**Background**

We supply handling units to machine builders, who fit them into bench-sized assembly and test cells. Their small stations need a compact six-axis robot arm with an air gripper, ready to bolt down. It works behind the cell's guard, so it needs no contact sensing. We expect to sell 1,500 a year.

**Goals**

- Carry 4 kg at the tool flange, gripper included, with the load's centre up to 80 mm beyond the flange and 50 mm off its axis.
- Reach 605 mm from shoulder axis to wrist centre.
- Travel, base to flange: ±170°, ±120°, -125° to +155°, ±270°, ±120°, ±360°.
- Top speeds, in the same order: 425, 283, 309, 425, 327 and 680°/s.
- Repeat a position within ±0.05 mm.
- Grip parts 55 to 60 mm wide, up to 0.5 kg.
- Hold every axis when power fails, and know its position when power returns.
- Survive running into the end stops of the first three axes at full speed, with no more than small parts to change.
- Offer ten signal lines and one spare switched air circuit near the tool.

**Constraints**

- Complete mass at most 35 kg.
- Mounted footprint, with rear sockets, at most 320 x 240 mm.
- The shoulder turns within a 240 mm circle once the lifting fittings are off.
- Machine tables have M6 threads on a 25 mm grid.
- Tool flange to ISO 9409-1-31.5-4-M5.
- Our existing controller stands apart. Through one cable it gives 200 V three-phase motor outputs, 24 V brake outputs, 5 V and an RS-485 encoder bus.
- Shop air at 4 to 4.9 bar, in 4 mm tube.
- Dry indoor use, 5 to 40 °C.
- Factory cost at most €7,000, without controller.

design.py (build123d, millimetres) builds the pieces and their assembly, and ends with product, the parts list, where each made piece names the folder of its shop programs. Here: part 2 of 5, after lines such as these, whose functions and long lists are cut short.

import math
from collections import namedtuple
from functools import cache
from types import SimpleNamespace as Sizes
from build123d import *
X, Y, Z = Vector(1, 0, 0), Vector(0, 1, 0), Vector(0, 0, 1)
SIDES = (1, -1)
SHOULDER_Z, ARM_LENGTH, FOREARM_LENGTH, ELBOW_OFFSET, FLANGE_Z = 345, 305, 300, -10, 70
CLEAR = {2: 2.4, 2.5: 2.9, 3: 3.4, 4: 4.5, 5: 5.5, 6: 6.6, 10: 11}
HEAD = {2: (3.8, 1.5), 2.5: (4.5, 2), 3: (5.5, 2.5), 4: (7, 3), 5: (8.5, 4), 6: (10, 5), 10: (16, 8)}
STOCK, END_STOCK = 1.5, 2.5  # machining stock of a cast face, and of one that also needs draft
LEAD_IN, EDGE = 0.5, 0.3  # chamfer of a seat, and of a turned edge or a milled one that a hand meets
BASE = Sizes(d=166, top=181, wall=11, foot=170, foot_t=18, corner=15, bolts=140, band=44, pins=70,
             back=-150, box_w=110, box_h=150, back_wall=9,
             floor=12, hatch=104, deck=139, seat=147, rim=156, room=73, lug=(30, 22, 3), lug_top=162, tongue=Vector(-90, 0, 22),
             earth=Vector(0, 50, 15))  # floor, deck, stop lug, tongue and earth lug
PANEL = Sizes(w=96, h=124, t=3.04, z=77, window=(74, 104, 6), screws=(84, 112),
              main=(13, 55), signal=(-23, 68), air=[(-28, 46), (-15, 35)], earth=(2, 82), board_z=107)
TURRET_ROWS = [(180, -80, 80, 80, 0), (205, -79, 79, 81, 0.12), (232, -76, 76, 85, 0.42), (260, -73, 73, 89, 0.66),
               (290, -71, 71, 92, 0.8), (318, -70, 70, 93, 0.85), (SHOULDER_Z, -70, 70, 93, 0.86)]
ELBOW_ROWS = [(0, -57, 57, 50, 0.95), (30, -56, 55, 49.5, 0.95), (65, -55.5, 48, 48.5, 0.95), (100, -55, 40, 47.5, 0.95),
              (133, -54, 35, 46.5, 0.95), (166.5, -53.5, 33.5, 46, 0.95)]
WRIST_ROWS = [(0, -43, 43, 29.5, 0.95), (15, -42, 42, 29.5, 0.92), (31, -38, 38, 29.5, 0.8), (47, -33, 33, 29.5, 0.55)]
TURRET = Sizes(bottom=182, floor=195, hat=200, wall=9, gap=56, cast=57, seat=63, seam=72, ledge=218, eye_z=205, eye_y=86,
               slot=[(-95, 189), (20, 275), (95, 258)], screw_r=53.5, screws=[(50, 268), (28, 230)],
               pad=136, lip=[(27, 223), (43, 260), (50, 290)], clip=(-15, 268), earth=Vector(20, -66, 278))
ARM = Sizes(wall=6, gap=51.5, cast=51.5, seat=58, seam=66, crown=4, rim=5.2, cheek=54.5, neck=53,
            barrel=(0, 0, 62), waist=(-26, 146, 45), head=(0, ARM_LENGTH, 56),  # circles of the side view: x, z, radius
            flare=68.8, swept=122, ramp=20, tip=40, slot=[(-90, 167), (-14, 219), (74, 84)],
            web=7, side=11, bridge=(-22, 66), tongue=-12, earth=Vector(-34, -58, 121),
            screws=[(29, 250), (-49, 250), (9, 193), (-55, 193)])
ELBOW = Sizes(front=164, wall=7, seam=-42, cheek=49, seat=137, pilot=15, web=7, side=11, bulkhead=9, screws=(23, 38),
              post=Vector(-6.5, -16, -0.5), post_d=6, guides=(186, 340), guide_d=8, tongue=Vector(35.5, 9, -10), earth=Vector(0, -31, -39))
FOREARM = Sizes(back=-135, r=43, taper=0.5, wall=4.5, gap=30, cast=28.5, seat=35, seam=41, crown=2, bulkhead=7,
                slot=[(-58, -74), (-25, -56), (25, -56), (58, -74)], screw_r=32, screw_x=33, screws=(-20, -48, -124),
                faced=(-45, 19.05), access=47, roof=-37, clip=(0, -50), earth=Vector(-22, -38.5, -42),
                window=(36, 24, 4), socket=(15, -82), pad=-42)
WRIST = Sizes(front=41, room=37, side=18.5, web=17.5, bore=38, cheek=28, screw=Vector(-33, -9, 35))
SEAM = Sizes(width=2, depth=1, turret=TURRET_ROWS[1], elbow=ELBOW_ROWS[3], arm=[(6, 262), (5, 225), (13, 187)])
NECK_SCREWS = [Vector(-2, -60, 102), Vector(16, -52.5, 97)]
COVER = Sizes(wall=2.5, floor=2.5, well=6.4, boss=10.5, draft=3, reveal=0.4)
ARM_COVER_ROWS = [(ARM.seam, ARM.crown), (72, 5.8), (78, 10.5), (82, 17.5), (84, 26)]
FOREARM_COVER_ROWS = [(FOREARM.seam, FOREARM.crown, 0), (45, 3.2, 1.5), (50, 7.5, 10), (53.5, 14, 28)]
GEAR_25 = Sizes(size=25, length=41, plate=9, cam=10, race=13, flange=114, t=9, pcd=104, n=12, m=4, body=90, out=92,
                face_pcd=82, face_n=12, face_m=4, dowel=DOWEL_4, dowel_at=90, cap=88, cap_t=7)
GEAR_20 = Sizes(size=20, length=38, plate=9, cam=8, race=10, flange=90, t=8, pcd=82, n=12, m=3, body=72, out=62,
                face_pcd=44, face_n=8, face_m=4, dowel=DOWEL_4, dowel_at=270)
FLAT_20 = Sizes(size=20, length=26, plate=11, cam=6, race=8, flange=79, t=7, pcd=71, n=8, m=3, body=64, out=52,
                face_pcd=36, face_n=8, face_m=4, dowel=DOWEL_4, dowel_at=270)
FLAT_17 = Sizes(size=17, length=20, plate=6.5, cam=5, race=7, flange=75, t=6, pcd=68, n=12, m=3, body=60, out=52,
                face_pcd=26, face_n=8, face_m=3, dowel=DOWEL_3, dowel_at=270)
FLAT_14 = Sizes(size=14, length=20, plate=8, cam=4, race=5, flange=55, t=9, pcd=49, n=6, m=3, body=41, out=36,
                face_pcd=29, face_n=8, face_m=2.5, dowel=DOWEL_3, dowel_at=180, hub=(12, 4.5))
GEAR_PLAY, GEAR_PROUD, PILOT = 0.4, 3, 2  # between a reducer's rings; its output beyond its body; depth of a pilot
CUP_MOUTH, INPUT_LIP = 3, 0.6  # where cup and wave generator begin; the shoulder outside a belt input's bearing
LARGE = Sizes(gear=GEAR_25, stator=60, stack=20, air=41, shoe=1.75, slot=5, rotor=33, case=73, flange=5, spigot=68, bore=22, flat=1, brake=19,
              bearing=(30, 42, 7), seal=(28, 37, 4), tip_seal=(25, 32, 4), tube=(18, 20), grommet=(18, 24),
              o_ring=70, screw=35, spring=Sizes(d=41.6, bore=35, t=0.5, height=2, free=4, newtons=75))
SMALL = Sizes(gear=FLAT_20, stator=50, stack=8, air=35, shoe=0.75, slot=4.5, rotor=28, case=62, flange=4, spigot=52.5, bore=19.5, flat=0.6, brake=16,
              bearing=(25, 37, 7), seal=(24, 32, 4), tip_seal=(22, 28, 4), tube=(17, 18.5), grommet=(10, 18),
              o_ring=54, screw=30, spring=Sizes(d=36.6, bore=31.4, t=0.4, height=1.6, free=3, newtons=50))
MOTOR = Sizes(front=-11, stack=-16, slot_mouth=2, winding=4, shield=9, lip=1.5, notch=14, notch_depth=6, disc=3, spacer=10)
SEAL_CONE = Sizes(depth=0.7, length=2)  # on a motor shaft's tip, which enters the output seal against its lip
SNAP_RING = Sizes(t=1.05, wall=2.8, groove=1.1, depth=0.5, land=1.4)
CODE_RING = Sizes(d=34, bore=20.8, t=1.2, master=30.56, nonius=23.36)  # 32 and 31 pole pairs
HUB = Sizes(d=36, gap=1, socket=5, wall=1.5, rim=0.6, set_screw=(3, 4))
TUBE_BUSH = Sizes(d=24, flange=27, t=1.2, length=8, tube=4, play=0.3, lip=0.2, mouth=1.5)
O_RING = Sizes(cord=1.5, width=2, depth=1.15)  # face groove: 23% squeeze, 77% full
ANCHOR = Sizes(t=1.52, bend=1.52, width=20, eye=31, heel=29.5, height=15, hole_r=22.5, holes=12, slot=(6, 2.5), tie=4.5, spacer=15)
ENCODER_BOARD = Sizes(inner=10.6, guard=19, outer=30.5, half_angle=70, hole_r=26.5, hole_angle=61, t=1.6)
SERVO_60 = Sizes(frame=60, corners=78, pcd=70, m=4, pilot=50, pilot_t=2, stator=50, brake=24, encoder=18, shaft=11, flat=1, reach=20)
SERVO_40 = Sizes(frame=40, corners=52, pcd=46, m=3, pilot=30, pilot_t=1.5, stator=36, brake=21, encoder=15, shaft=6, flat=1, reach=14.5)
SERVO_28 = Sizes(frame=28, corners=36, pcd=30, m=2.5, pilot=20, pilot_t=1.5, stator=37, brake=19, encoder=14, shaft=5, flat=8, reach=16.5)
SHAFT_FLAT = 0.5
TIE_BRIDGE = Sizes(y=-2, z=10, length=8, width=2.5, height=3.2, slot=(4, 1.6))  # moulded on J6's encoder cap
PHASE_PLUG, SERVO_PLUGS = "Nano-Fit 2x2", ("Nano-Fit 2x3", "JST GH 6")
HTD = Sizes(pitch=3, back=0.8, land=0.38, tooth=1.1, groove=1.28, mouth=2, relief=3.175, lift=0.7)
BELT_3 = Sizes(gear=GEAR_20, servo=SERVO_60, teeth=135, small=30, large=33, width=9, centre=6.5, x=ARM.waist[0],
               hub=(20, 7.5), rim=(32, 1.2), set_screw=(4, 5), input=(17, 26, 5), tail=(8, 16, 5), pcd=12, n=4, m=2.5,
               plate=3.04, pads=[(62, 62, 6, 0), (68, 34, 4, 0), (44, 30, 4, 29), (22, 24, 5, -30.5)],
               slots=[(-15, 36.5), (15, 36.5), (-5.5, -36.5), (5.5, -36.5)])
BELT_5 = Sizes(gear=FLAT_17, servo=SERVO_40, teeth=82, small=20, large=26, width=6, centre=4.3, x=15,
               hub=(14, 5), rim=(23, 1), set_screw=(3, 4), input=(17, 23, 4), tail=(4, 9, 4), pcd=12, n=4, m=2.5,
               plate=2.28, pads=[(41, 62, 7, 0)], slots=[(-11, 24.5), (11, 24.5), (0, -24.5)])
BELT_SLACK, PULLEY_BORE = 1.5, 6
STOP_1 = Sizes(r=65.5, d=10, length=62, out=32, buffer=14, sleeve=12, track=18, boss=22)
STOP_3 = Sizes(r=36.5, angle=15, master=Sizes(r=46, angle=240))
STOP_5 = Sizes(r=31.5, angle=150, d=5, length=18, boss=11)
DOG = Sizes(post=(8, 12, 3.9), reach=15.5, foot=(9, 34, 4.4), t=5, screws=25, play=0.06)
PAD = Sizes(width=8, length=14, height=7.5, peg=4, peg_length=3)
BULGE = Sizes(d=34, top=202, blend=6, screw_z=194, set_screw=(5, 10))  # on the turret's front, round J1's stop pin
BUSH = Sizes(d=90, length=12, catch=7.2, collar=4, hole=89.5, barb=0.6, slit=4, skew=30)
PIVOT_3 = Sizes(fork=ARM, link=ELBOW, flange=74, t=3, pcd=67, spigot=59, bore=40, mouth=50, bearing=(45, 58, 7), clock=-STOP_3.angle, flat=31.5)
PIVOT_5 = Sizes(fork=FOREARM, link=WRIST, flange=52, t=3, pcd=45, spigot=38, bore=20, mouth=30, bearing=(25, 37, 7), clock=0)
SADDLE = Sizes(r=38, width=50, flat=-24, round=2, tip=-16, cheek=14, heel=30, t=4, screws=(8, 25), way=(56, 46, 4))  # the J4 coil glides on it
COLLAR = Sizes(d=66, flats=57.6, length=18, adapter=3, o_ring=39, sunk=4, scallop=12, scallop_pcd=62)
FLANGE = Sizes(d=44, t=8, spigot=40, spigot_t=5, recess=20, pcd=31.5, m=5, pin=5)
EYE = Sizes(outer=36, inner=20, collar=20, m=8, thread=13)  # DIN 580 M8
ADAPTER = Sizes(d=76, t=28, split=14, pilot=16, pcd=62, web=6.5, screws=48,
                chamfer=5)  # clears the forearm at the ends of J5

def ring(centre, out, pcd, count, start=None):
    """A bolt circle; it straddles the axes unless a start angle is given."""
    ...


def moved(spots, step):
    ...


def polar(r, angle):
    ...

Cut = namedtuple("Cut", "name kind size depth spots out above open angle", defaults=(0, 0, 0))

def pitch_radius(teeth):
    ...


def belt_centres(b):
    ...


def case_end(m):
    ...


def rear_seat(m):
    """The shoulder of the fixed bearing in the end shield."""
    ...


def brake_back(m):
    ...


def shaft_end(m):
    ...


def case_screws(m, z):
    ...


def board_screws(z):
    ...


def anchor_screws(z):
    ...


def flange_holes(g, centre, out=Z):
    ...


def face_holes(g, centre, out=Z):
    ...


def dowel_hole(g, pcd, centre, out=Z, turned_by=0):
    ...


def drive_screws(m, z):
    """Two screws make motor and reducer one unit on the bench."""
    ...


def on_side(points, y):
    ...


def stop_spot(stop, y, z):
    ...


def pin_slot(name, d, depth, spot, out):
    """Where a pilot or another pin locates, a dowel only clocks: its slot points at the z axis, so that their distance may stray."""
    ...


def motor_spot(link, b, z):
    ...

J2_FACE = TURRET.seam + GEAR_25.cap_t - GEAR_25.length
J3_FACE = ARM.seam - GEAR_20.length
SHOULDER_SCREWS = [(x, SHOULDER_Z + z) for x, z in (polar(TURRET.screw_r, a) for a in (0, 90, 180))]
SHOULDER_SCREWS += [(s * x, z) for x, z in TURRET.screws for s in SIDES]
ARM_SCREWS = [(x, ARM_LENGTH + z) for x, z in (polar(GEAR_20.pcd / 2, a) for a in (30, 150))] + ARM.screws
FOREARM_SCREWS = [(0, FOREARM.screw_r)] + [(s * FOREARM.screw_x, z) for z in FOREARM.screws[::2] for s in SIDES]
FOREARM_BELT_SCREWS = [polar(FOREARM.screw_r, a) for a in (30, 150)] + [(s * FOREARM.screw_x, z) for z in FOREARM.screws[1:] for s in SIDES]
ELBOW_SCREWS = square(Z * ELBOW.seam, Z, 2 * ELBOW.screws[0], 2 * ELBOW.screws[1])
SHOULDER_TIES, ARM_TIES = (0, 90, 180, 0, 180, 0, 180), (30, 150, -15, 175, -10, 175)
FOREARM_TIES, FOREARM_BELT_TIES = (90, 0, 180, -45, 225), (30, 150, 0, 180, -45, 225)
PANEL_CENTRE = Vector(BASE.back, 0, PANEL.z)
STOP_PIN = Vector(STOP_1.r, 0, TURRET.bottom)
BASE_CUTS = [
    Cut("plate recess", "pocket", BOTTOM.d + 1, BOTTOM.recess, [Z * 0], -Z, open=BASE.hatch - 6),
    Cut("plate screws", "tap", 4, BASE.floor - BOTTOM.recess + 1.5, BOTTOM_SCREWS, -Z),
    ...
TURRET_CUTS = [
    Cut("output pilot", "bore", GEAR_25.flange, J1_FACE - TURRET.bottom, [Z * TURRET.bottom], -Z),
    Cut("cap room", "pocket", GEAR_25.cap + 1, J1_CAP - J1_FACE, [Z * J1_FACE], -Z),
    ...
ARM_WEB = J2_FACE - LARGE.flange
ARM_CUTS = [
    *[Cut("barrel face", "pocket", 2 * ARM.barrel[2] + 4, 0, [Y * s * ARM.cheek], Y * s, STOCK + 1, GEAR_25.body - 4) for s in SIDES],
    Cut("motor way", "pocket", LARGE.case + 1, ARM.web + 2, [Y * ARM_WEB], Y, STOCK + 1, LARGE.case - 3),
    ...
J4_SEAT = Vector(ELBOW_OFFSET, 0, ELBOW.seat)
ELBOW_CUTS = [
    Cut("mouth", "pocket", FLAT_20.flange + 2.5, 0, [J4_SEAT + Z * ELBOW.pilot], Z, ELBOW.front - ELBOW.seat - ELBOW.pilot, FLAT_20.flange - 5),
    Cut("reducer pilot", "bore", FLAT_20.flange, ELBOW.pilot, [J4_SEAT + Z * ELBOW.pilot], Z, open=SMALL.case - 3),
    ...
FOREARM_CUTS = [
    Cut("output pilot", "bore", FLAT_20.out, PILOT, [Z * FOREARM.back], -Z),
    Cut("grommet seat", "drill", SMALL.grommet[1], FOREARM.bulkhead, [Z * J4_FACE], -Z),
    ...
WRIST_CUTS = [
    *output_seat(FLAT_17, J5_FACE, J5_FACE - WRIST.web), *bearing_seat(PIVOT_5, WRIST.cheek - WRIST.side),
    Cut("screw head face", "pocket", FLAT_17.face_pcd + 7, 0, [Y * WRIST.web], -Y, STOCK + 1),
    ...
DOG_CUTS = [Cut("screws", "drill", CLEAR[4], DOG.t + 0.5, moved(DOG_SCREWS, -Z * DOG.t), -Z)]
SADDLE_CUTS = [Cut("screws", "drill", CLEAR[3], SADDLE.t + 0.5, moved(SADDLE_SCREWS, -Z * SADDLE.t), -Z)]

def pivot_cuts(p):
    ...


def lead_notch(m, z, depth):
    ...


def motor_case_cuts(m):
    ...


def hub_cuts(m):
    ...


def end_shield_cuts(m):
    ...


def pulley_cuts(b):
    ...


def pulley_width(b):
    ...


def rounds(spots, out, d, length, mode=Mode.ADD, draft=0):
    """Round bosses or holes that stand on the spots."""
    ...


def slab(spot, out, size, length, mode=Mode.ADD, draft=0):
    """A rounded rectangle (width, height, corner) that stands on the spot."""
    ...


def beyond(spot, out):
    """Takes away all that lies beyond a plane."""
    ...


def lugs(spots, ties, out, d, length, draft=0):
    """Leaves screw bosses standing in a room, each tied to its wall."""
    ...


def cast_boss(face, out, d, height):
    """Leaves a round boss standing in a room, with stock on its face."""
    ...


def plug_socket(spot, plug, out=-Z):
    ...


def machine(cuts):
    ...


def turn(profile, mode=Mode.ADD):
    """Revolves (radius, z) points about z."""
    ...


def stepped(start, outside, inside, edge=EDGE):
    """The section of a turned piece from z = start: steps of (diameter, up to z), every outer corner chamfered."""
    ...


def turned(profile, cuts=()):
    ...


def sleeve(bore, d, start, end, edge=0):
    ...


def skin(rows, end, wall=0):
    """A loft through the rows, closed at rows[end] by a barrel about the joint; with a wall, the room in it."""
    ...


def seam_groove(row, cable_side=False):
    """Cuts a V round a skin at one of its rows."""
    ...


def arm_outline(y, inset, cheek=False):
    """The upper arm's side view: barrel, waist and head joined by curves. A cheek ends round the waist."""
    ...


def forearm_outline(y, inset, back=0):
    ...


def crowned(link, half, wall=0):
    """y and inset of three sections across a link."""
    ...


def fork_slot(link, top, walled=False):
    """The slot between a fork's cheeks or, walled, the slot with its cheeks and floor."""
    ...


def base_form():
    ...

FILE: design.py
@cache
def base_core():
    b = BASE
    with BuildPart() as core:
        rounds([Z * b.floor], Z, b.d - 2 * b.wall, b.deck - b.floor, draft=1)
        slab(Vector((b.back + b.back_wall) / 2, 0, b.floor), Z, (-b.back - b.back_wall, b.box_w - 2 * b.wall, 8), b.deck - b.floor, draft=1)
        fillet([edge for edge in core.edges() if edge.bounding_box().size.Z < 1 or edge.geom_type != GeomType.LINE and abs(edge.center().X + b.d / 3) < 10], 4)
        slab(PANEL_CENTRE - X * 6, X, (*[side - 2 * STOCK for side in PANEL.window[:2]], PANEL.window[2]), b.back_wall + 10)
        rounds([Z * (b.floor + 1)], -Z, b.hatch + 1, b.floor + 20, draft=2)  # hatch and lower print
        room, seat, way = b.room, GEAR_25.body / 2 - 2, LARGE.case / 2 - STOCK
        cast_boss(Z * b.deck, -Z, GEAR_25.face_pcd + 20, 1)
        slab(b.tongue + Z * 3, -Z, (8, 14, 3), 15, Mode.SUBTRACT, -3)  # post, with a tongue for the harness tie
        slab(b.tongue, X, (9, 5, 2), 22, Mode.SUBTRACT)
        slab(b.earth + Vector(0, 5, -5), Z, (10, 20, 4.9), 14, Mode.SUBTRACT, 1)  # lug for the earth screw, on the hatch's rim
        turn([(0, b.deck - 3), (way, b.deck - 3), (way, b.seat + STOCK), (seat, b.seat + STOCK), (seat, b.rim + STOCK),
              (seat + 8, b.rim + STOCK), (seat + 10, b.seat + 2), (seat + 12, b.seat), (room - 3, b.seat), (room, b.seat + 3),
              (room, b.top + STOCK), (room - 2, b.top + 25), (0, b.top + 25)])  # deck, reducer room and upper print
        slab(Vector(2 - STOP_1.r, 0, b.seat - 1), Z, b.lug, b.lug_top - b.seat + 1, Mode.SUBTRACT)  # the ends of J1's stop track are milled in this lug
    return core.part


def make_base():
    with BuildPart() as base:
        add(base_form())
        add(base_core(), mode=Mode.SUBTRACT)
        for spot, out in ((Z * 0, -Z), (Z * BASE.top, Z), (PANEL_CENTRE, -X)):
            beyond(spot, out)
        machine(BASE_CUTS)
    return base.part


def shoulder_openings(stock):
    """Takes the covers' share off the turret's skin."""
    for s in SIDES:
        y, z = s * (TURRET.seam + stock), TURRET.ledge + stock
        with BuildSketch(Plane.YZ) as share:
            Polygon((y, z + stock), (y + s * 40, z - stock), (y + s * 40, z + 250), (y, z + 250), align=None)
        extrude(share.sketch, 100, both=True, mode=Mode.SUBTRACT)


@cache
def turret_form():
    with BuildPart() as form:
        add(skin(TURRET_ROWS, -1))
        shoulder_openings(STOCK)
        add(seam_groove(SEAM.turret, cable_side=True), mode=Mode.SUBTRACT)
        rounds([STOP_PIN - Z * 4], Z, BULGE.d, BULGE.top - TURRET.bottom + 4)
        rounds([(STOP_1.r, 0, BULGE.top)], Z, BULGE.d, BULGE.blend, draft=48)
        for s in SIDES:
            rounds([(0, s * (TURRET.eye_y - 12), TURRET.eye_z)], Y * s, EYE.collar + 4, 12 + STOCK, draft=5)
            beyond(Z * (TURRET_ROWS[0][0] - 0.1), (-Z).rotate(Axis.X, s * 1.1))  # draft under the floor
    return form.part


@cache
def turret_core():
    t = TURRET
    with BuildPart() as core:
        add(skin(TURRET_ROWS, -1, t.wall))
        beyond(Z * t.floor, -Z)
        with BuildSketch(Plane.XZ):  # blunts the lips of the openings
            Polygon(*t.lip, *[(-x, z) for x, z in t.lip[::-1]], align=None)
        extrude(amount=t.seam + 2 * STOCK, both=True)
        add(fork_slot(t, SHOULDER_Z + 90, walled=True), mode=Mode.SUBTRACT)
        lugs(on_side(SHOULDER_SCREWS, 11 - t.seam), SHOULDER_TIES, -Y, 9, 40, draft=2)
        for s in SIDES:
            lugs([Vector(0, s * (t.eye_y - 16), t.eye_z)], [-90], Y * s, EYE.collar + 2, 16)
        slab((0, t.cast + 1, SHOULDER_Z), Y, (200, 320, 5), 40, Mode.SUBTRACT)  # the drive side is closed, and its cheek solid to the cover
        rounds([Z * (t.floor - 1)], Z, GEAR_25.cap + 20, t.hat - t.floor + 1, Mode.SUBTRACT, 40)  # hat over the J1 reducer
        rounds([STOP_PIN], Z, STOP_1.boss, STOP_1.length - STOP_1.out + 6, Mode.SUBTRACT)
        cast_boss(t.earth, -Y, 10, 3)
        add(fork_slot(t, SHOULDER_Z + 90))
        for s in SIDES:
            rounds([(0, s * (t.gap - STOCK), SHOULDER_Z)], Y * s, t.pad - 2 * STOCK, 2 + STOCK, Mode.SUBTRACT, -45)  # its sloping rim leaves no square edge when faced
        rounds([(0, -t.seam, SHOULDER_Z)], Y, BUSH.d - 3.5, t.seam + t.seat + STOCK)
        rounds([(0, t.seat + STOCK, SHOULDER_Z)], Y, GEAR_25.flange - 2, 22, draft=2)  # reducer seat and print
    return core.part


def make_turret():
    with BuildPart() as turret:
        add(turret_form())
        add(turret_core(), mode=Mode.SUBTRACT)
        shoulder_openings(0)
        beyond(Z * TURRET.bottom, -Z)
        rounds([(0, -TURRET.gap, SHOULDER_Z)], Y, TURRET.pad + 3, 2 * TURRET.gap, Mode.SUBTRACT)  # inner faces of the cheeks
        machine(TURRET_CUTS)
    return turret.part


def arm_flare(side, wall=0):
    """What the turret's cheek sweeps over J2's travel: the arm is narrow there, and widens beyond it."""
    def outline(y, r, shift):
        centre = Vector(0, side * y, (r + ARM.tip) / math.sin(math.radians(free))) + Z.rotate(Axis.Y, -free) * shift
        front, tip, back = [centre + Z.rotate(Axis.Y, a) * ARM.tip for a in (90 + free, 180, 270 - free)]
        ends = [back + Z.rotate(Axis.Y, -free) * 150, front + Z.rotate(Axis.Y, free) * 150]
        rest = Wire.make_polygon([back, ends[0], *moved(ends, -Z * 300), ends[1], front], close=False)
        return Wire([Edge.make_three_point_arc(front, tip, back), *rest.edges()])
    r, free = ARM.flare + wall, 180 - ARM.swept
    return Solid.make_loft([outline(ARM.neck - wall, r, 0), outline(ARM.seam + 2 - wall / 2, r + 0.4, ARM.ramp)], ruled=True)


@cache
def upper_arm_form():
    with BuildPart() as swept:
        add([arm_flare(s) for s in SIDES])
        for s in SIDES:
            cast_boss(Y * s * ARM.cheek, Y * s, 2 * ARM.barrel[2], 3)
    with BuildPart() as form:
        add(Solid.make_loft([arm_outline(*row) for row in crowned(ARM, ARM.seam + STOCK)]))
        add(swept.part, mode=Mode.SUBTRACT)
    return form.part


@cache
def upper_arm_core():
    a, frame = ARM, SERVO_60.frame
    with BuildPart() as core:
        add(Solid.make_loft([arm_outline(*row) for row in crowned(a, a.seat + STOCK, a.wall)]))
        beyond(Y * a.seat, Y)  # the skin joins the motor wall
        add([arm_flare(s, a.wall) for s in SIDES], mode=Mode.SUBTRACT)
        for s in SIDES:  # openings under the covers, with their prints
            add(Solid.make_loft([arm_outline(s * y, a.crown + a.rim + more, cheek=True) for y, more in ((a.gap, 0), (a.seam + 16, 1))]))
        add(fork_slot(a, ARM_LENGTH + 75, walled=True), mode=Mode.SUBTRACT)
        for s, first in ((1, 2), (-1, 0)):
            lugs(on_side(ARM_SCREWS[first:], s * (a.seam - 11)), ARM_TIES[first:], Y * s, 9, 40, draft=2)
        lugs([a.earth + Y * 10], [-90], -Y, 10, 10 + STOCK)
        rounds(moved(NECK_SCREWS, -Y), Y, 12, 11.5, Mode.SUBTRACT)
        rounds([Y * (ARM_WEB - a.web - STOCK)], Y, 2 * a.barrel[2] + 4, a.web + 2 * STOCK, Mode.SUBTRACT)  # motor web
        rounds([Y * ARM_WEB], Y, GEAR_25.body + 36, a.cheek - ARM_WEB, Mode.SUBTRACT)  # ring round the reducer
        rounds([-Y * (a.cheek - a.side)], -Y, 2 * a.barrel[2], a.side, Mode.SUBTRACT)  # wall for the stop groove
        slab(Vector(-90, *a.bridge), X, (6, 10, 2.5), 180, Mode.SUBTRACT)  # bridge, with a tongue for the harness tie
        slab(Vector(a.tongue, *a.bridge), Z, (9, 5, 2), 20, Mode.SUBTRACT)
        slab(Vector(BELT_3.x, a.gap, a.waist[1] + 10), Y, (120, 130, 5), a.seat + STOCK - a.gap, Mode.SUBTRACT)  # motor wall
        slab(motor_spot(a, BELT_3, ARM_LENGTH) + Y * 4, -Y, (frame - 3, frame, 6), 14)
        add(fork_slot(a, ARM_LENGTH + 75))
        rounds([Z * ARM_LENGTH], Y, GEAR_20.body - 4, a.seam)
        rounds([Z * ARM_LENGTH], -Y, PIVOT_3.spigot - 4, a.seam)
        with BuildSketch(Plane.XZ.offset(a.gap)) as seam:
            SlotArc(Edge.make_three_point_arc(*SEAM.arm), SEAM.width)
        extrude(seam.sketch, SEAM.depth, both=True)
        rounds([Y * 0], Y, LARGE.case - 3, J2_FACE)
        rounds([Y * (ARM_WEB + STOCK)], Y, GEAR_25.body - 3, 40, draft=1)
        rounds([-Y * 40], -Y, BUSH.d - 1, 35, draft=1)
    return core.part


def make_upper_arm():
    with BuildPart() as arm:
        add(upper_arm_form())
        add(upper_arm_core(), mode=Mode.SUBTRACT)
        for s in SIDES:
            beyond(Y * s * ARM.seam, Y * s)
        machine(ARM_CUTS)
    return arm.part


@cache
def elbow_housing_form():
    with BuildPart() as form:
        add(skin(ELBOW_ROWS, 0))
        add(seam_groove(SEAM.elbow), mode=Mode.SUBTRACT)
        beyond(Z * (ELBOW.seam - STOCK), -Z)
    return form.part


@cache
def elbow_housing_core():
    e = ELBOW
    with BuildPart() as core:
        add(skin(ELBOW_ROWS, 0, e.wall))
        beyond(Z * (e.seat - e.bulkhead), Z)
        rounds([Y * (J3_FACE - e.web - STOCK)], Y, GEAR_20.body + 10, 30, Mode.SUBTRACT, -8)  # wall behind the J3 output
        rounds([-Y * (e.cheek - e.side)], -Y, 2 * STOP_3.r + 19, e.side, Mode.SUBTRACT)  # wall for the stop groove
        lugs(moved(ELBOW_SCREWS, Z * 11), (-90, 90, -90, 90), -Z, 9, 30, draft=2)
        rounds([J4_SEAT - Z * (e.bulkhead + 1)], Z, SMALL.case - 2, e.bulkhead + 4)
        rounds([J4_SEAT + Z * STOCK], Z, FLAT_20.flange - 3, 50, draft=1)
        rounds([Y * (J3_FACE + PILOT + STOCK)], Y, GEAR_20.body - 2, 39)
        rounds([Y * 10 + X * 8], Y, 14, 25)
        rounds([e.post], Y, e.post_d, J3_FACE - e.web - e.post.Y, Mode.SUBTRACT, -2)  # post for the harness tie on the axis
        guides = on_side([polar(SADDLE.r - e.guide_d / 2, angle) for angle in e.guides], SADDLE.tip)
        rounds(guides, Y, e.guide_d, J3_FACE - e.web - SADDLE.tip, Mode.SUBTRACT, -0.5)  # with the saddle they keep the J4 coil round
        slab(e.tongue, Z, (5, 6.5, 2), 20, Mode.SUBTRACT)  # tongue for the tie at the coil's end
        slab((0, SADDLE.screws[1] + 1, e.seam + 8), -Z, (2 * SADDLE.screws[0] + 10, 13, 4), 8 + STOCK, Mode.SUBTRACT)  # pad for the saddle
        slab(e.earth - Y * 4 - Z * STOCK, Z, (10, 18, 4.9), 7 + STOCK, Mode.SUBTRACT)  # lug for the earth screw
        rounds([-Y * 35], -Y, PIVOT_3.bearing[1] - 7, 35)
    return core.part


def make_elbow_housing():
    with BuildPart() as elbow:
        add(elbow_housing_form())
        add(elbow_housing_core(), mode=Mode.SUBTRACT)
        for spot, out in ((Z * ELBOW.seam, -Z), (Z * ELBOW.front, Z), (Y * ELBOW.cheek, Y), (-Y * ELBOW.cheek, -Y)):
            beyond(spot, out)
        machine(ELBOW_CUTS)
    return elbow.part


@cache
def forearm_form():
    with BuildPart() as form:
        add(Solid.make_loft([forearm_outline(y, inset, inset - FOREARM.crown - 1) for y, inset in crowned(FOREARM, FOREARM.seam + STOCK)]))
    return form.part


@cache
def forearm_core():
    f, frame = FOREARM, SERVO_40.frame
    with BuildPart() as core:
        add(Solid.make_loft([forearm_outline(y, inset, f.bulkhead) for y, inset in crowned(f, f.seam + 14, f.wall)]))
        add(fork_slot(f, 60, walled=True), mode=Mode.SUBTRACT)
        slab(Vector(0, f.gap, -100), Y, (100, 100, 5), f.seat + STOCK - f.gap, Mode.SUBTRACT)  # motor wall
        slab(Vector(f.roof, 0, -100), -X, (2 * f.gap + 4, 80, 3), 5, Mode.SUBTRACT)  # pad for manifold and socket
        for s, points, ties in ((1, FOREARM_BELT_SCREWS[2:], FOREARM_BELT_TIES[2:]), (-1, FOREARM_SCREWS, FOREARM_TIES)):
            lugs(on_side(points, s * (f.seam - 11)), ties, Y * s, 9, 30, draft=2)
        cast_boss(stop_spot(STOP_5, -f.seam, 0), -Y, STOP_5.boss, f.seam - f.seat)
        cast_boss(f.earth, -Y, 10, 3)
        cast_boss(Z * (f.back + f.bulkhead), Z, FLAT_20.face_pcd + 8, 1)  # under the heads of the J4 screws
        slab(motor_spot(f, BELT_5, 0) + Y * 4, -Y, (frame - 3, frame, 6), 12)
        add(fork_slot(f, 60))
        rounds([Y * 0], Y, FLAT_17.body - 4, f.seam)
        rounds([Y * 0], -Y, PIVOT_5.spigot - 4, f.seam)
        rounds([Z * (f.slot[1][1] + 2)], -Z, f.access, 14)  # a driver reaches the J4 screws through this hole
    return core.part


def make_forearm():
    with BuildPart() as forearm:
        add(forearm_form())
        add(forearm_core(), mode=Mode.SUBTRACT)
        for spot, out in ((Y * FOREARM.seam, Y), (-Y * FOREARM.seam, -Y), (Z * FOREARM.back, -Z)):
            beyond(spot, out)
        start, run_out = FOREARM.faced
        slab(-X * 50, X, (2 * FOREARM.gap, run_out - 2 * start, run_out / 2), 100, Mode.SUBTRACT)  # inner faces of the cheeks
        machine(FOREARM_CUTS)
    return forearm.part


@cache
def wrist_body_form():
    return skin(WRIST_ROWS, 0)


@cache
def wrist_body_core():
    with BuildPart() as core:
        rounds([-Y * WRIST.side], Y, 2 * WRIST.room, WRIST.side + WRIST.web - STOCK)
        fillet(core.edges().filter_by(GeomType.CIRCLE), 3)
        rounds([Z * 20], Z, WRIST.bore - 3, 45, draft=0.5)
        rounds([Y * 0], -Y, PIVOT_5.bearing[1] - 7, 45)
        rounds([Y * 0], Y, 16, 45)
    return core.part


def make_wrist_body():
    with BuildPart() as wrist:
        add(wrist_body_form())
        add(wrist_body_core(), mode=Mode.SUBTRACT)
        for spot, out in ((Z * WRIST.front, Z), (Y * WRIST.cheek, Y), (-Y * WRIST.cheek, -Y)):
            beyond(spot, out)
        machine(WRIST_CUTS)
    return wrist.part


# ---------------------------------------------------------------- covers: the solid form, the room under it, the screw wells

def cover_room(inner, spots, ties, out):
    with BuildPart() as room:
        add(inner)
        lugs(moved(spots, -out * 2), ties, out, COVER.boss, 30, COVER.draft)
    return room.part


def screw_wells(spots, out, mode=Mode.SUBTRACT):
    rounds(moved(spots, out * COVER.floor), out, COVER.well, 25, mode, -COVER.draft)
    rounds(spots, out, CLEAR[3], COVER.floor, mode, -2 * COVER.draft)


def cover(form, room, spots, out):
    with BuildPart() as shell:
        add(form)
        add(room, mode=Mode.SUBTRACT)
        screw_wells(spots, out)
    return shell.part


def skin_share(body, *planes):
    with BuildPart() as share:
        add(body)
        for spot, out in planes:
            beyond(spot, out)
    return share.part


@cache
def shoulder_cover_shapes():
    spots, foot = on_side(SHOULDER_SCREWS, TURRET.seam), Vector(0, TURRET.seam, TURRET.ledge + COVER.reveal)
    down = (-Z).rotate(Axis.X, COVER.draft)
    form = skin_share(skin(TURRET_ROWS, -1), (foot, -Y), (foot, down))
    inner = skin_share(skin(TURRET_ROWS, -1, COVER.wall), (foot - Y, -Y), (foot + Z * COVER.wall, down))
    return form, cover_room(inner, spots, SHOULDER_TIES, Y), spots, Y


@cache
def arm_cover_shapes():
    spots, w = on_side(ARM_SCREWS, ARM.seam), COVER.wall
    form = Solid.make_loft([arm_outline(y, inset, cheek=True) for y, inset in ARM_COVER_ROWS])
    inner = Solid.make_loft([arm_outline(y - down, inset + inward, cheek=True)
                             for (y, inset), (inward, down) in zip(ARM_COVER_ROWS, (polar(w, a) for a in (15, 27, 50, 70, 85)))])
    return form, cover_room(inner, spots, ARM_TIES, Y), spots, Y


def forearm_cover_shapes(points, ties):
    spots, w = on_side(points, FOREARM.seam), COVER.wall
    form = Solid.make_loft([forearm_outline(*row) for row in FOREARM_COVER_ROWS])
    inner = Solid.make_loft([forearm_outline(y - down, inset + inward, back + inward)
                             for (y, inset, back), (inward, down) in zip(FOREARM_COVER_ROWS, (polar(w, a) for a in (15, 30, 58, 80)))])
    return form, cover_room(inner, spots, ties, Y), spots, Y


@cache
def elbow_cover_shapes():
    form = skin_share(skin(ELBOW_ROWS, 0), (Z * ELBOW.seam, Z))
    inner = skin_share(skin(ELBOW_ROWS, 0, COVER.wall), (Z * (ELBOW.seam + 1), Z))
    return form, cover_room(inner, ELBOW_SCREWS, (-90, 90, -90, 90), -Z), ELBOW_SCREWS, -Z


def make_shoulder_cover():
    return cover(*shoulder_cover_shapes())


@cache
def make_arm_belt_cover():
    return cover(*arm_cover_shapes())


def make_arm_cable_cover():
    with BuildPart() as mirrored:
        add(make_arm_belt_cover())
        mirror(about=Plane.XZ, mode=Mode.REPLACE)
    return mirrored.part


def make_forearm_cover():
    return cover(*forearm_cover_shapes(FOREARM_SCREWS, FOREARM_TIES))


def make_forearm_belt_cover():
    return cover(*forearm_cover_shapes(FOREARM_BELT_SCREWS, FOREARM_BELT_TIES))


def make_elbow_cover():
    return cover(*elbow_cover_shapes())


# ---------------------------------------------------------------- built-in motors

def motor_case_profile(m):
    """The front bearing slides in its seat, against the wave washer that preloads both bearings."""
    rim = m.gear.body if m is LARGE else m.gear.flange
    return stepped(case_end(m), [(m.case, -m.flange), (rim - 0.3, 0), (m.spigot - 0.02, PILOT)],
                   [(m.stator + 0.05, MOTOR.stack), (m.stator - 2, MOTOR.front),
                    (m.bearing[1] + 0.01, MOTOR.front + m.bearing[2] + m.spring.height), (m.seal[1], PILOT)])


def generator_seat_end(m):
    return generator_end(m.gear) + SNAP_RING.groove + SNAP_RING.land


def motor_shaft_profile(m):
    journal, shoulder, width, rear = m.bearing[0] + 0.01, m.bearing[0] + 2, m.bearing[2], rear_seat(m)
    land, tip = m.tip_seal[0], cup_floor(m.gear) + m.tip_seal[2] + 0.5
    profile = stepped(shaft_end(m),
                      [(m.seal[0] - 0.02, rear), (journal, rear + width), (shoulder, rear + width + 1.5), (m.rotor - 0.03, MOTOR.stack),
                       (m.rotor + 2, MOTOR.front - 1), (shoulder, MOTOR.front), (journal, MOTOR.front + width),
                       (m.seal[0] - 0.02, generator_seat_end(m)), (land, tip)], [(m.bore, tip)], 0.2)
    return [*profile[:-6], (land / 2, tip - SEAL_CONE.length), (land / 2 - SEAL_CONE.depth, tip), *profile[-4:]]


def end_shield_profile(m):
    """The rear bearing takes the gear's thrust both ways: each of its rings lies between a shoulder and a retaining ring."""
    end = case_end(m)
    return stepped(end - MOTOR.shield, [(m.case, end), (m.stator - 0.02, end + PILOT)], [(m.bearing[1] - 4, rear_seat(m)), (m.bearing[1] + 0.01, end + PILOT)])


def shaft_flats(m):
    """From z to z: for the wave generator, which butts on the flat's end, and for the brake disc and the hub."""
    return [(CUP_MOUTH, generator_seat_end(m)), (shaft_end(m), case_end(m) - MOTOR.shield)]


def shaft_grooves(m):
    """Bottom diameter and start: behind the rear bearing and ahead of the wave generator."""
    return [(m.seal[0] - 2 * SNAP_RING.depth, z) for z in (rear_seat(m) - SNAP_RING.groove, generator_end(m.gear))]


def shield_groove(m):
    return m.bearing[1] + 2 * SNAP_RING.depth, rear_seat(m) + m.bearing[2]


def motor_shaft(m):
    with BuildPart() as shaft:
        turn(motor_shaft_profile(m))
        add([sleeve(d, m.rotor, z, z + SNAP_RING.groove) for d, z in shaft_grooves(m)], mode=Mode.SUBTRACT)
        for start, end in shaft_flats(m):
            with Locations((m.seal[0] / 2 - m.flat, 0, start)):
                Box(5, m.rotor, end - start, align=(Align.MIN, Align.CENTER, Align.MIN), mode=Mode.SUBTRACT)
    return shaft.part


def grooved_shield(m):
    d, z = shield_groove(m)
    with BuildPart() as shield:
        turn(end_shield_profile(m))
        rounds([Z * z], Z, d, SNAP_RING.groove, Mode.SUBTRACT)
        machine(end_shield_cuts(m))
    return shield.part


def tube_ends(m):
    """The cable tube is pressed into the reducer's output, and its rear end runs in the anchor's bush."""
    return brake_back(m) - ANCHOR.spacer - TUBE_BUSH.tube, m.gear.length


def tube_bush_profile(m):
    """Its flared mouth keeps the harness off the tube's edge."""
    b, (bore, d), plate = TUBE_BUSH, m.tube, brake_back(m) - ANCHOR.spacer
    start, throat = plate - b.length, bore - 2 * b.lip
    profile = stepped(start, [(b.d + 0.08, plate), (b.flange, plate + b.t)], [(throat, plate - b.tube - 0.5), (d + b.play, plate + b.t)])
    return [*profile[:-2], (throat / 2, start + b.mouth), (throat / 2 + b.mouth, start)]


def encoder_hub_profile(m):
    """It butts on the shaft's end, which sets the sensors' air gap; the code ring is bonded in its recess."""
    end, ring_seat = shaft_end(m) + HUB.socket, shaft_end(m) - HUB.wall
    return stepped(ring_seat - HUB.rim, [(HUB.d, end)], [(CODE_RING.d + 0.04, ring_seat), (m.tube[1] + 1, shaft_end(m)), (m.seal[0], end)], 0.2)


def make_large_motor_case():
    return turned(motor_case_profile(LARGE), motor_case_cuts(LARGE))

def make_small_motor_case():
    return turned(motor_case_profile(SMALL), motor_case_cuts(SMALL))


def make_large_motor_shaft():
    return motor_shaft(LARGE)


def make_small_motor_shaft():
    return motor_shaft(SMALL)


def make_large_end_shield():
    return grooved_shield(LARGE)


def make_small_end_shield():
    return grooved_shield(SMALL)


def make_large_cable_tube():
    return sleeve(*LARGE.tube, *tube_ends(LARGE))


def make_small_cable_tube():
    return sleeve(*SMALL.tube, *tube_ends(SMALL))


def make_large_tube_bush():
    return turned(tube_bush_profile(LARGE))


def make_small_tube_bush():
    return turned(tube_bush_profile(SMALL))


def make_large_encoder_hub():
    return turned(encoder_hub_profile(LARGE), hub_cuts(LARGE))


def make_small_encoder_hub():
    return turned(encoder_hub_profile(SMALL), hub_cuts(SMALL))


def make_snap_ring(groove, outward):
    with BuildPart() as snap_ring:
        add(sleeve(*sorted((groove, groove + 2 * outward * SNAP_RING.wall)), 0, SNAP_RING.t))
        Box(groove, 3, 3 * SNAP_RING.t, align=(Align.MIN, Align.CENTER, Align.CENTER), mode=Mode.SUBTRACT)
    return snap_ring.part


def flatted_bore(d, flat, length=200):
    with BuildSketch() as bore:
        Circle(d / 2)
        with Locations((d - flat + 0.02, 0)):
            Rectangle(d, d, mode=Mode.SUBTRACT)
    extrude(bore.sketch, length, both=True, mode=Mode.SUBTRACT)


def stator_slots(m, mode):
    with BuildSketch(Plane.XY.offset(MOTOR.stack)) as slots:
        with PolarLocations(m.air / 2 + m.shoe, 12):
            Rectangle(m.slot, m.air / 6, align=(Align.MIN, Align.CENTER))
            if mode == Mode.SUBTRACT:
                Rectangle(m.slot, MOTOR.slot_mouth)  # parts the teeth's shoes
    extrude(slots.sketch, -m.stack, mode=mode)


def make_stator(m):
    with BuildPart() as stack:
        add(sleeve(m.air, m.stator, MOTOR.stack - m.stack, MOTOR.stack))
        stator_slots(m, Mode.SUBTRACT)
    return stack.part


def phase_socket(m):
    return Vector(0, m.stator / 2 + 2, brake_back(m) + 2)


def brake_socket(m):
    return Vector(0, 3 - m.stator / 2, brake_back(m))


def make_windings(m):
    """Coils, end turns and the leads, which end in a socket in the brake's notch."""
    rear = MOTOR.stack - m.stack
    with BuildPart() as windings:
        add([sleeve(m.air + 1.5, m.stator - 3, z, z + MOTOR.winding) for z in (rear - MOTOR.winding, MOTOR.stack)])
        stator_slots(m, Mode.ADD)
        slab((0, m.stator / 2 - 3, rear - 2.7), Y, (8, 1.8, 0.8), 5.5)
        slab((0, m.stator / 2 + 2, rear - 1.6), -Z, (8.4, 2, 0.8), rear - 9 - phase_socket(m).Z)
        slab(phase_socket(m), Z, (9, 7.8, 1), 8)
        plug_socket(phase_socket(m), PHASE_PLUG)
    return windings.part


def make_rotor(m):
    with BuildPart() as rotor:
        add(sleeve(m.rotor, m.air - 0.8, MOTOR.stack - m.stack, MOTOR.stack))
        with PolarLocations(m.air / 2, 14):  # gaps between the magnets
            Box(3.5, 0.8, 200, mode=Mode.SUBTRACT)
    return rotor.part


def make_brake(m):
    back, face = brake_back(m), case_end(m) - MOTOR.shield
    cuts = [lead_notch(m, back, m.brake), Cut("screws", "drill", CLEAR[3], m.brake, case_screws(m, back), -Z),
            Cut("board and anchor", "drill", 2.5, 6, board_screws(back) + anchor_screws(back), -Z),
            Cut("socket", "pocket", (6.2, 4.9, 0.3), 5, [brake_socket(m)], -Z)]
    return turned(stepped(back, [(m.case, face)], [(m.seal[0] + 6, face - MOTOR.disc - 0.3), (m.stator - 7, face)]), cuts)


def make_brake_disc(m):
    face = case_end(m) - MOTOR.shield - 0.15
    with BuildPart() as disc:
        turn(stepped(face - 10, [(m.seal[0] + 5, face - MOTOR.disc), (m.stator - 8, face)], [(0, face)], 0))
        flatted_bore(m.seal[0], m.flat)
    return disc.part


def make_encoder_board():
    b = ENCODER_BOARD
    with BuildPart() as board:
        with BuildSketch():
            Circle(b.outer)
            Polygon((0, 0), polar(100, -b.half_angle), polar(100, b.half_angle), align=None, mode=Mode.INTERSECT)
            Circle(b.guard)  # keeps the wires off the code ring
            Circle(b.inner, mode=Mode.SUBTRACT)
            with Locations(*board_screws(0)):
                Circle(2.7 / 2, mode=Mode.SUBTRACT)
        extrude(amount=b.t)
    return board.part


def make_cable_anchor():
    a = ANCHOR
    with BuildPart() as anchor:
        with BuildSketch(Plane.XZ) as section:
            Polygon((0, 0), (a.heel, 0), (a.heel, a.height), (a.heel - a.t, a.height), (a.heel - a.t, a.t), (0, a.t), align=None)
            fillet(section.vertices().sort_by_distance((a.heel - a.t, a.t))[0], a.bend)
            fillet(section.vertices().sort_by_distance((a.heel, 0))[0], a.bend + a.t)
        extrude(amount=a.width / 2, both=True)
        rounds([Z * 0], Z, a.eye, a.t)
        rounds([Z * 0], Z, TUBE_BUSH.d, a.t, Mode.SUBTRACT)
        rounds([-spot for spot in anchor_screws(0)], Z, CLEAR[2.5], a.t, Mode.SUBTRACT)
        slab((a.heel, 0, a.height - a.tie), -X, (*a.slot, 1), a.t, Mode.SUBTRACT)  # for the tie
    return anchor.part


def make_bearing_ring(size, outer):
    """The balls and their cage are a rib in the outer ring, which runs in the inner ring's groove"""
    bore, d, width = size
    split, balls, play = bore + 0.32 * (d - bore), bore + 0.22 * (d - bore), 0.02 * outer
    race = [(split + 10 * play, 0.3 * width + play), (balls + 10 * play, 0.7 * width - play), (split + 10 * play, width)]
    return turned(stepped(0, *(([(d, width)], race) if outer else (race, [(bore, width)])), (d - bore) / 50))


def make_wave_washer(s):
    """At its working height."""
    wave = (s.height - s.t) / 2
    rims = [Edge.make_spline([(*polar(d / 2, a), wave + polar(wave, 3 * a)[0]) for a in range(0, 360, 10)], periodic=True) for d in (s.bore, s.d)]
    with BuildPart() as washer:
        extrude(Face.make_surface_from_curves(*rims), s.t, dir=Z)
    return washer.part


def make_o_ring(bore):
    with BuildPart() as seal:
        Torus((bore + O_RING.cord) / 2, O_RING.cord / 2)
    return seal.part


def make_lip_seal(size):
    bore, r, width = size[0] / 2, size[1] / 2 + 0.1, size[2]
    return turned([(bore + 0.5, 0), (r, 0), (r, width), (r - 1, width), (r - 1, 1), (bore + 1.2, 1), (bore + 1.2, width - 0.3),
                   (bore + 0.3, width - 0.3), (bore - 0.05, width - 0.9), (bore + 0.5, 1.2)])


# ---------------------------------------------------------------- reducers, servo motors and belts

def tooth_circle(g):
    return g.size * 2.54


def generator_end(g):
    return CUP_MOUTH + g.cam


def cup_floor(g):
    return g.length - g.plate


def cover_holes(points, joint_z, z, way):
    """Cover screws that go into a reducer's flange; way is the side that its output looks to."""
    return [Vector(x, way * (joint_z - up), z) for x, up in points]


def make_shoulder_spline():
    """Size 25: the circular spline is the bearing's inner ring, and carries the motor."""
    g = GEAR_25
    end = cup_floor(g) - GEAR_PLAY
    return turned(stepped(0, [(g.body - 0.02, end - g.race - GEAR_PLAY), (g.body - 10, end)], [(LARGE.spigot, PILOT + 0.3), (tooth_circle(g) + GEAR_PLAY, end)]),
                  [Cut("threads", "drill", g.face_m, 10, face_holes(g, Z * 0), -Z), Cut("drive screws", "drill", 2.5, 6, drive_screws(LARGE, 0), -Z),
                   pin_slot("dowel slot", g.dowel.d, 7, *dowel_hole(g, g.face_pcd, Z * 0), -Z)])


def make_shoulder_flexspline():
    """Size 25: the cup on its cap, the bearing's outer ring and the output flange."""
    g, teeth, floor = GEAR_25, tooth_circle(GEAR_25), cup_floor(GEAR_25)
    face = g.length - g.cap_t
    seat = face - g.t
    with BuildPart() as output:
        turn(stepped(CUP_MOUTH, [(teeth, floor), (g.cap, g.length)], [(teeth - 1.6, floor), *hollow_output(LARGE)]))
        turn(stepped(floor - GEAR_PLAY - g.race, [(g.out - 0.02, seat), (g.flange - 0.03, face)], [(g.body - 10 + GEAR_PLAY, floor), (teeth + 4, face)]))
        rounds(flange_holes(g, Z * seat), Z, CLEAR[g.m], g.t, Mode.SUBTRACT)
        machine([pin_slot("dowel slot", g.dowel.d, g.t, *dowel_hole(g, g.pcd, Z * seat), -Z)])
        rounds(cover_holes(SHOULDER_SCREWS[:3], SHOULDER_Z, face, 1), -Z, 3, 7, Mode.SUBTRACT)
    return output.part


def hollow_output(m):
    """Bores for the seal, the motor shaft's tip and the cable tube."""
    seat = cup_floor(m.gear) + m.tip_seal[2]
    return [(m.tip_seal[1], seat), (m.tip_seal[0] + 2, seat + 1), (m.tube[1] - 0.02, m.gear.length)]


def race_start(g):
    return g.length - GEAR_PROUD - g.race


def make_circular_spline(g, mouth, covers=(), belt=None, m=None):
    """The rigid ring with its flange and the bearing's outer race; belt-driven ones hold the input bearing and have their screws sunk."""
    end, teeth = g.length - GEAR_PROUD, tooth_circle(g) + GEAR_PLAY
    with BuildPart() as spline:
        turn(stepped(0, [(g.flange - 0.03, g.t), (g.body - 0.02, end)], [(mouth, PILOT + 0.3), (teeth, race_start(g) - GEAR_PLAY), (g.out + GEAR_PLAY, end)], 0.2))
        rounds(flange_holes(g, Z * 0), Z, CLEAR[g.m], g.t, Mode.SUBTRACT)
        if g is not FLAT_14:
            machine([pin_slot("dowel slot", g.dowel.d, g.t, *dowel_hole(g, g.pcd, Z * 0), -Z)])
        if m:
            rounds(drive_screws(m, 0), Z, 2.5, 6, Mode.SUBTRACT)
        if belt:
            _, d, width = belt.input
            rounds([Z * INPUT_LIP], Z, d + 4, width)
            rounds([Z * INPUT_LIP], Z, d, width, Mode.SUBTRACT)
            rounds(flange_holes(g, Z * 0), Z, HEAD[g.m][0] + 0.3, g.m, Mode.SUBTRACT)
            rounds(covers, Z, 3, g.t, Mode.SUBTRACT)
    return spline.part


def make_flexspline(g, belt=None, m=None):
    """The flexible cup with the bearing's inner race, which is the output; it holds a belt input's tail bearing, or is open for a built-in motor."""
    teeth, floor = tooth_circle(g), cup_floor(g)
    tail = [(belt.tail[1], floor + belt.tail[2]), (belt.tail[1] - 2, floor + belt.tail[2] + 0.5)] if belt else []
    with BuildPart() as output:
        turn(stepped(CUP_MOUTH, [(teeth, floor), (g.out - 0.02, g.length)], [(teeth - 1.6, floor), *(hollow_output(m) if m else [*tail, (0, g.length)])], 0.2))
        if race_start(g) < floor:
            add(sleeve(teeth + 1.6, g.out - 0.02, race_start(g), floor + 1))
        rounds(face_holes(g, Z * g.length), -Z, g.face_m, g.plate - 1, Mode.SUBTRACT)
        machine([pin_slot("dowel slot", g.dowel.d, g.plate - 1, *dowel_hole(g, g.face_pcd, Z * g.length), Z)])
    return output.part


def generator_screw(g):
    return Vector(g.hub[0] / 2, 0, generator_end(g) + g.hub[1] / 2)


def puller_holes(g, shaft):
    return ring(Z * generator_end(g), Z, shaft + 8, 2)


def make_wave_generator(g, shaft, flat):
    with BuildPart() as cam:  # with its thin ball bearing; drawn round
        rounds([Z * CUP_MOUTH], Z, tooth_circle(g) - 2, g.cam)
        chamfer(cam.edges().filter_by(GeomType.CIRCLE), LEAD_IN)
        if g is FLAT_14:
            rounds([Z * generator_end(g)], Z, *g.hub)
            rounds([generator_screw(g)], -X, HUB.set_screw[0], g.hub[0] / 2, Mode.SUBTRACT)
        else:
            rounds(puller_holes(g, shaft), -Z, 3, g.cam, Mode.SUBTRACT)
        flatted_bore(shaft + 0.02, flat)
    return cam.part


def make_input_generator(b):
    """A wave generator on its own shaft, with a shoulder against each of its two bearings; the pulley is screwed to its end."""
    g, seat, floor = b.gear, INPUT_LIP + b.input[2], cup_floor(b.gear)
    cam, end = tooth_circle(g) - 2, floor + b.tail[2]
    with BuildPart() as generator:
        turn(stepped(-HTD.lift - 3, [(PULLEY_BORE - 0.02, -HTD.lift), (b.input[0], seat), (b.input[0] + 1.6, seat + 0.5), (cam, generator_end(g)),
                                     (b.tail[0] + 1.4, floor), (b.tail[0], end)], [(0, end)], 0.2))
        add(sleeve(b.input[1] + 5, cam, CUP_MOUTH, seat + 1))
        rounds(ring(-Z * HTD.lift, Z, b.pcd, b.n), Z, b.m, 8, Mode.SUBTRACT)
    return generator.part


def servo_length(s):
    return s.stator + s.brake + s.encoder


def servo_sockets(s):
    """Place and way out, for power and brake and then the encoder. J5's are on its side, as the cover lies close behind it."""
    middle, out = (Vector(-s.frame / 2, 0, s.encoder / 2), -X) if s is SERVO_40 else (Z * 0, -Z)
    return [(middle + Vector(0, way * s.frame / 5, -servo_length(s)), out) for way in SIDES]


def servo_section(s, z, length, room):
    with BuildSketch(Plane.XY.offset(z)) as section:
        Rectangle(s.frame, s.frame)
        Circle(s.corners / 2, mode=Mode.INTERSECT)
    extrude(section.sketch, -length)
    rounds([Z * z], -Z, s.shaft + 0.2, room, Mode.SUBTRACT)


def make_servo_stator(s):
    with BuildPart() as stator:
        servo_section(s, 0, s.stator, s.stator)
        add(sleeve(s.pilot - 8, s.pilot - 0.02, 0, s.pilot_t))
        rounds([-Z * 8], -Z, s.frame / 2 + 1, s.stator - 12, Mode.SUBTRACT)
        rounds(ring(Z * 0, Z, s.pcd, 4), -Z, s.m, 8, Mode.SUBTRACT)
    return stator.part


def make_servo_rotor(s):
    with BuildPart() as rotor:
        turn(stepped(-s.stator - s.brake - 3, [(s.shaft, 4.5 - s.stator), (s.frame / 2, -8.5), (s.shaft, s.reach)], [(0, s.reach)]))
        with Locations((s.shaft / 2 - SHAFT_FLAT, 0, s.flat)):
            Box(2, s.shaft, s.reach, align=(Align.MIN, Align.CENTER, Align.MIN), mode=Mode.SUBTRACT)
    return rotor.part


def make_servo_brake(s):
    with BuildPart() as brake:
        servo_section(s, -s.stator, s.brake, s.brake)
    return brake.part


def make_servo_encoder(s, plugs=()):
    with BuildPart() as encoder:
        servo_section(s, -s.stator - s.brake, s.encoder, 4)
        for (spot, out), plug in zip(servo_sockets(s), plugs):
            plug_socket(spot, plug, out)
        if s is SERVO_28:
            b = TIE_BRIDGE
            foot = Vector(s.frame / 2, b.y, b.z - servo_length(s))
            slab(foot, X, (b.length, b.width, 0.5), b.height)
            slab(foot, X, (b.slot[0], 2 * b.width, 0.5), b.slot[1], Mode.SUBTRACT)
    return encoder.part


def groove_centre(teeth):
    """The radius at which a pulley groove's round bottom has its centre."""
    return pitch_radius(teeth) - HTD.land - HTD.groove + HTD.mouth / 2


def relief_centre(teeth):
    """The same for the wider arc that eases the tips of its teeth."""
    return pitch_radius(teeth) - HTD.land + 1


def belt_grooves(teeth, z, length):
    with BuildSketch(Plane.XY.offset(z)) as grooves:
        with PolarLocations(groove_centre(teeth) + 1, teeth):
            SlotCenterToCenter(2, HTD.mouth)
        with PolarLocations(relief_centre(teeth), teeth):
            Circle(HTD.relief / 2)
    extrude(grooves.sketch, length, mode=Mode.SUBTRACT)


def pulley_profile(b):
    return stepped(0, [(2 * (pitch_radius(b.large) - HTD.land), pulley_width(b))], [(PULLEY_BORE, pulley_width(b))])


def driven_pulley(b):
    with BuildPart() as pulley:
        turn(pulley_profile(b))
        belt_grooves(b.large, 0, pulley_width(b))
        machine(pulley_cuts(b))
    return pulley.part


def make_elbow_pulley():
    return driven_pulley(BELT_3)


def make_wrist_pulley():
    return driven_pulley(BELT_5)


def hub_end(b):
    """From the middle of the belt to the end of the motor pulley's hub."""
    return b.hub[1] + b.rim[1] + b.width / 2 + 0.65


def make_motor_pulley(b):
    face = (b.hub[1] + b.rim[1], 2 * hub_end(b) - b.hub[1] - b.rim[1])
    end = face[1] + b.rim[1]
    with BuildPart() as pulley:
        turn(stepped(0, [b.hub, (b.rim[0], face[0]), (2 * (pitch_radius(b.small) - HTD.land), face[1]), (b.rim[0], end)], [(b.servo.shaft + 0.02, end)], 0))
        belt_grooves(b.small, face[0], face[1] - face[0])
        rounds([Z * b.hub[1] / 2], X, b.set_screw[0], b.hub[0], Mode.SUBTRACT)
    return pulley.part


def belt_runs(b):
    """The angle at which the upper run leaves both pulleys, and its length."""
    lean = math.asin(pitch_radius(b.large - b.small) / belt_centres(b))
    return 90 + math.degrees(lean), belt_centres(b) * math.cos(lean)


def belt_point(b, along, out):
    """Clockwise from the top of the motor's pulley, which is at the origin; the reducer's lies along x."""
    (angle, run), small, large = belt_runs(b), pitch_radius(b.small), pitch_radius(b.large)
    wrap = 2 * math.radians(angle) * large
    if along < run:
        place = Rot(0, 0, angle) * Pos(small + out, -along)
    elif along < 2 * run + wrap:
        round_it = min(along - run, wrap)
        place = Pos(belt_centres(b), 0) * Rot(0, 0, angle - math.degrees(round_it / large)) * Pos(large + out, run + round_it - along)
    else:
        place = Rot(0, 0, -angle - math.degrees((along - 2 * run - wrap) / small)) * Pos(small + out, 0)
    return place.position.X, place.position.Y


def make_belt(b):
    tooth = [(-0.95, 0), (-0.4, HTD.tooth), (0.4, HTD.tooth), (0.95, 0)]
    angle, centres = belt_runs(b)[0], belt_centres(b)
    small, large = pitch_radius(b.small) + HTD.back, pitch_radius(b.large) + HTD.back
    with BuildPart() as belt:
        with BuildSketch():
            with BuildLine():
                first, second = CenterArc((0, 0), small, angle, 360 - 2 * angle), CenterArc((centres, 0), large, -angle, 2 * angle)
                Line(first @ 1, second @ 0)
                Line(second @ 1, first @ 0)
            make_face()
            Polygon(*[belt_point(b, k * HTD.pitch + u, -HTD.land - h) for k in range(b.teeth) for u, h in tooth][::-1], align=None, mode=Mode.SUBTRACT)
        extrude(amount=b.width / 2, both=True)
    return belt.part


def motor_plate(b):
    s = b.servo
    with BuildPart() as plate:
        with BuildSketch():
            for w, h, corner, up in b.pads:
                with Locations((0, -up)):
                    RectangleRounded(w, h, corner)
            Circle(s.pilot / 2 + 0.1, mode=Mode.SUBTRACT)
            with PolarLocations(s.pcd / 2, 4, 45):
                Circle(CLEAR[s.m] / 2, mode=Mode.SUBTRACT)
            with Locations(*[(x, -z) for x, z in b.slots]):
                SlotCenterToCenter(2 * BELT_SLACK, CLEAR[s.m], rotation=90, mode=Mode.SUBTRACT)
        extrude(amount=b.plate)
    return plate.part


def make_elbow_motor_plate():
    return motor_plate(BELT_3)


def make_wrist_motor_plate():
    return motor_plate(BELT_5)


# ---------------------------------------------------------------- wrist, flange and gripper

def pivot_profile(p):
    """The bearing is pressed onto the journal, up to the shoulder. The mouth is flared for the harness."""
    (journal, _, width), face = p.bearing, p.link.cheek - p.fork.seat
    profile = stepped(face - width, [(journal + 0.01, face), (journal + 3, p.fork.gap - p.fork.seat), (p.spigot - 0.02, 0), (p.flange, p.t)], [(p.bore, p.t)])
    return [*profile[:-4], (p.mouth / 2, p.t), (p.bore / 2, -p.t), *profile[-2:]]


def wrist_motor_flange_profile():
    top = COLLAR.adapter + PILOT
    return stepped(-PILOT, [(WRIST.bore - 0.02, 0), (FLAT_14.flange - 0.1, COLLAR.adapter), (WRIST.bore - 0.02, top)], [(SERVO_28.pilot, top)])


def wrist_collar_profile():
    return stepped(0.3, [(COLLAR.d, COLLAR.length - 4), (COLLAR.d - 5, COLLAR.length)],
                   [(FLAT_14.flange + 0.2, COLLAR.adapter + FLAT_14.t), (FLAT_14.body + 0.2, COLLAR.length)], 0.4)


def tool_flange_profile():
    return stepped(-FLANGE.t, [(FLANGE.d, -FLANGE.spigot_t), (FLANGE.spigot - 0.02, 0)], [(FLAT_14.out, PILOT - FLANGE.t), (FLANGE.recess, 0)])


def flange_adapter_profile():
    a = ADAPTER
    profile = stepped(-PILOT, [(FLANGE.recess - 0.03, 0), (a.d, a.split)], [(a.pilot, a.split)], LEAD_IN)
    return [*profile[:3], (a.d / 2 - a.chamfer, 0), (a.d / 2, a.chamfer), *profile[5:]]


def gripper_adapter_profile():
    a = ADAPTER
    return stepped(a.split - PILOT, [(a.pilot - 0.03, a.split), (a.d, a.t)], [(0, a.t)], LEAD_IN)


def bush_profile():
    """The collar lies in its seat; the barb, with a lead-in, snaps behind the cheek."""
    bore, hole, collar = BUSH.d / 2 - 2.5, BUSH.hole / 2, BUSH.d / 2 + 1.45
    neck, barb, catch, end = hole - 0.15, hole + BUSH.barb, BUSH.catch, BUSH.length
    return [(collar - EDGE, 0), (collar, EDGE), (collar, BUSH.collar), (neck, BUSH.collar), (neck, catch), (barb, catch), (barb, catch + 0.8),
            (neck, end - EDGE), (neck - EDGE, end), (bore + 0.8, end), (bore, end - 0.8), (bore, 0.8), (bore + 0.8, 0)]


def make_wrist_pivot():
    return turned(pivot_profile(PIVOT_5), pivot_cuts(PIVOT_5))


def make_elbow_pivot():
    with BuildPart() as pivot:
        turn(pivot_profile(PIVOT_3))
        machine(pivot_cuts(PIVOT_3))
        beyond(Y * PIVOT_3.flat, Y)  # room for the stop dog
    return pivot.part


def make_stop_dog():
    with BuildPart() as dog:
        slab(Z * 0, Z, DOG.foot, DOG.t)
        slab(Z * 0, -Z, DOG.post, DOG.reach)
        machine(DOG_CUTS)
    return dog.part


def make_stop_pad():
    with BuildPart() as pad:
        with BuildSketch():
            Circle(PAD.width / 2)
            Rectangle(PAD.width, PAD.length - PAD.width / 2, align=(Align.CENTER, Align.MIN))
        extrude(amount=PAD.height)
        rounds([Z * 0], -Z, PAD.peg + 0.06, PAD.peg_length)
    return pad.part


def saddle_section():
    s = SADDLE
    with BuildSketch(Plane.XZ.offset(-s.tip)) as section:
        Circle(s.r)
        with Locations((0, s.flat)):
            Rectangle(s.width, s.r, align=(Align.CENTER, Align.MAX), mode=Mode.INTERSECT)
        fillet(section.vertices().group_by(Axis.Y)[0], s.round)
    return section.sketch


def make_cable_saddle():
    s, back = SADDLE, ELBOW.seam - SADDLE.t
    with BuildPart() as saddle:
        with BuildSketch(Plane.YZ):  # cheek and foot
            Polygon((s.cheek, s.flat), (s.cheek, back), (s.heel, back), (s.heel, ELBOW.seam), (s.cheek + s.t, ELBOW.seam), (s.cheek + s.t, s.flat), align=None)
        extrude(amount=s.width / 2, both=True)
        extrude(saddle_section(), s.cheek - s.tip, dir=Y)
        machine(SADDLE_CUTS)
    return saddle.part


def turret_stop_pin_profile():
    """It slides into its hole, and a set screw holds it."""
    return stepped(0, [(STOP_1.d - 0.03, STOP_1.length)], [(0, STOP_1.length)], LEAD_IN)


def make_turret_stop_pin():
    return turned(turret_stop_pin_profile())
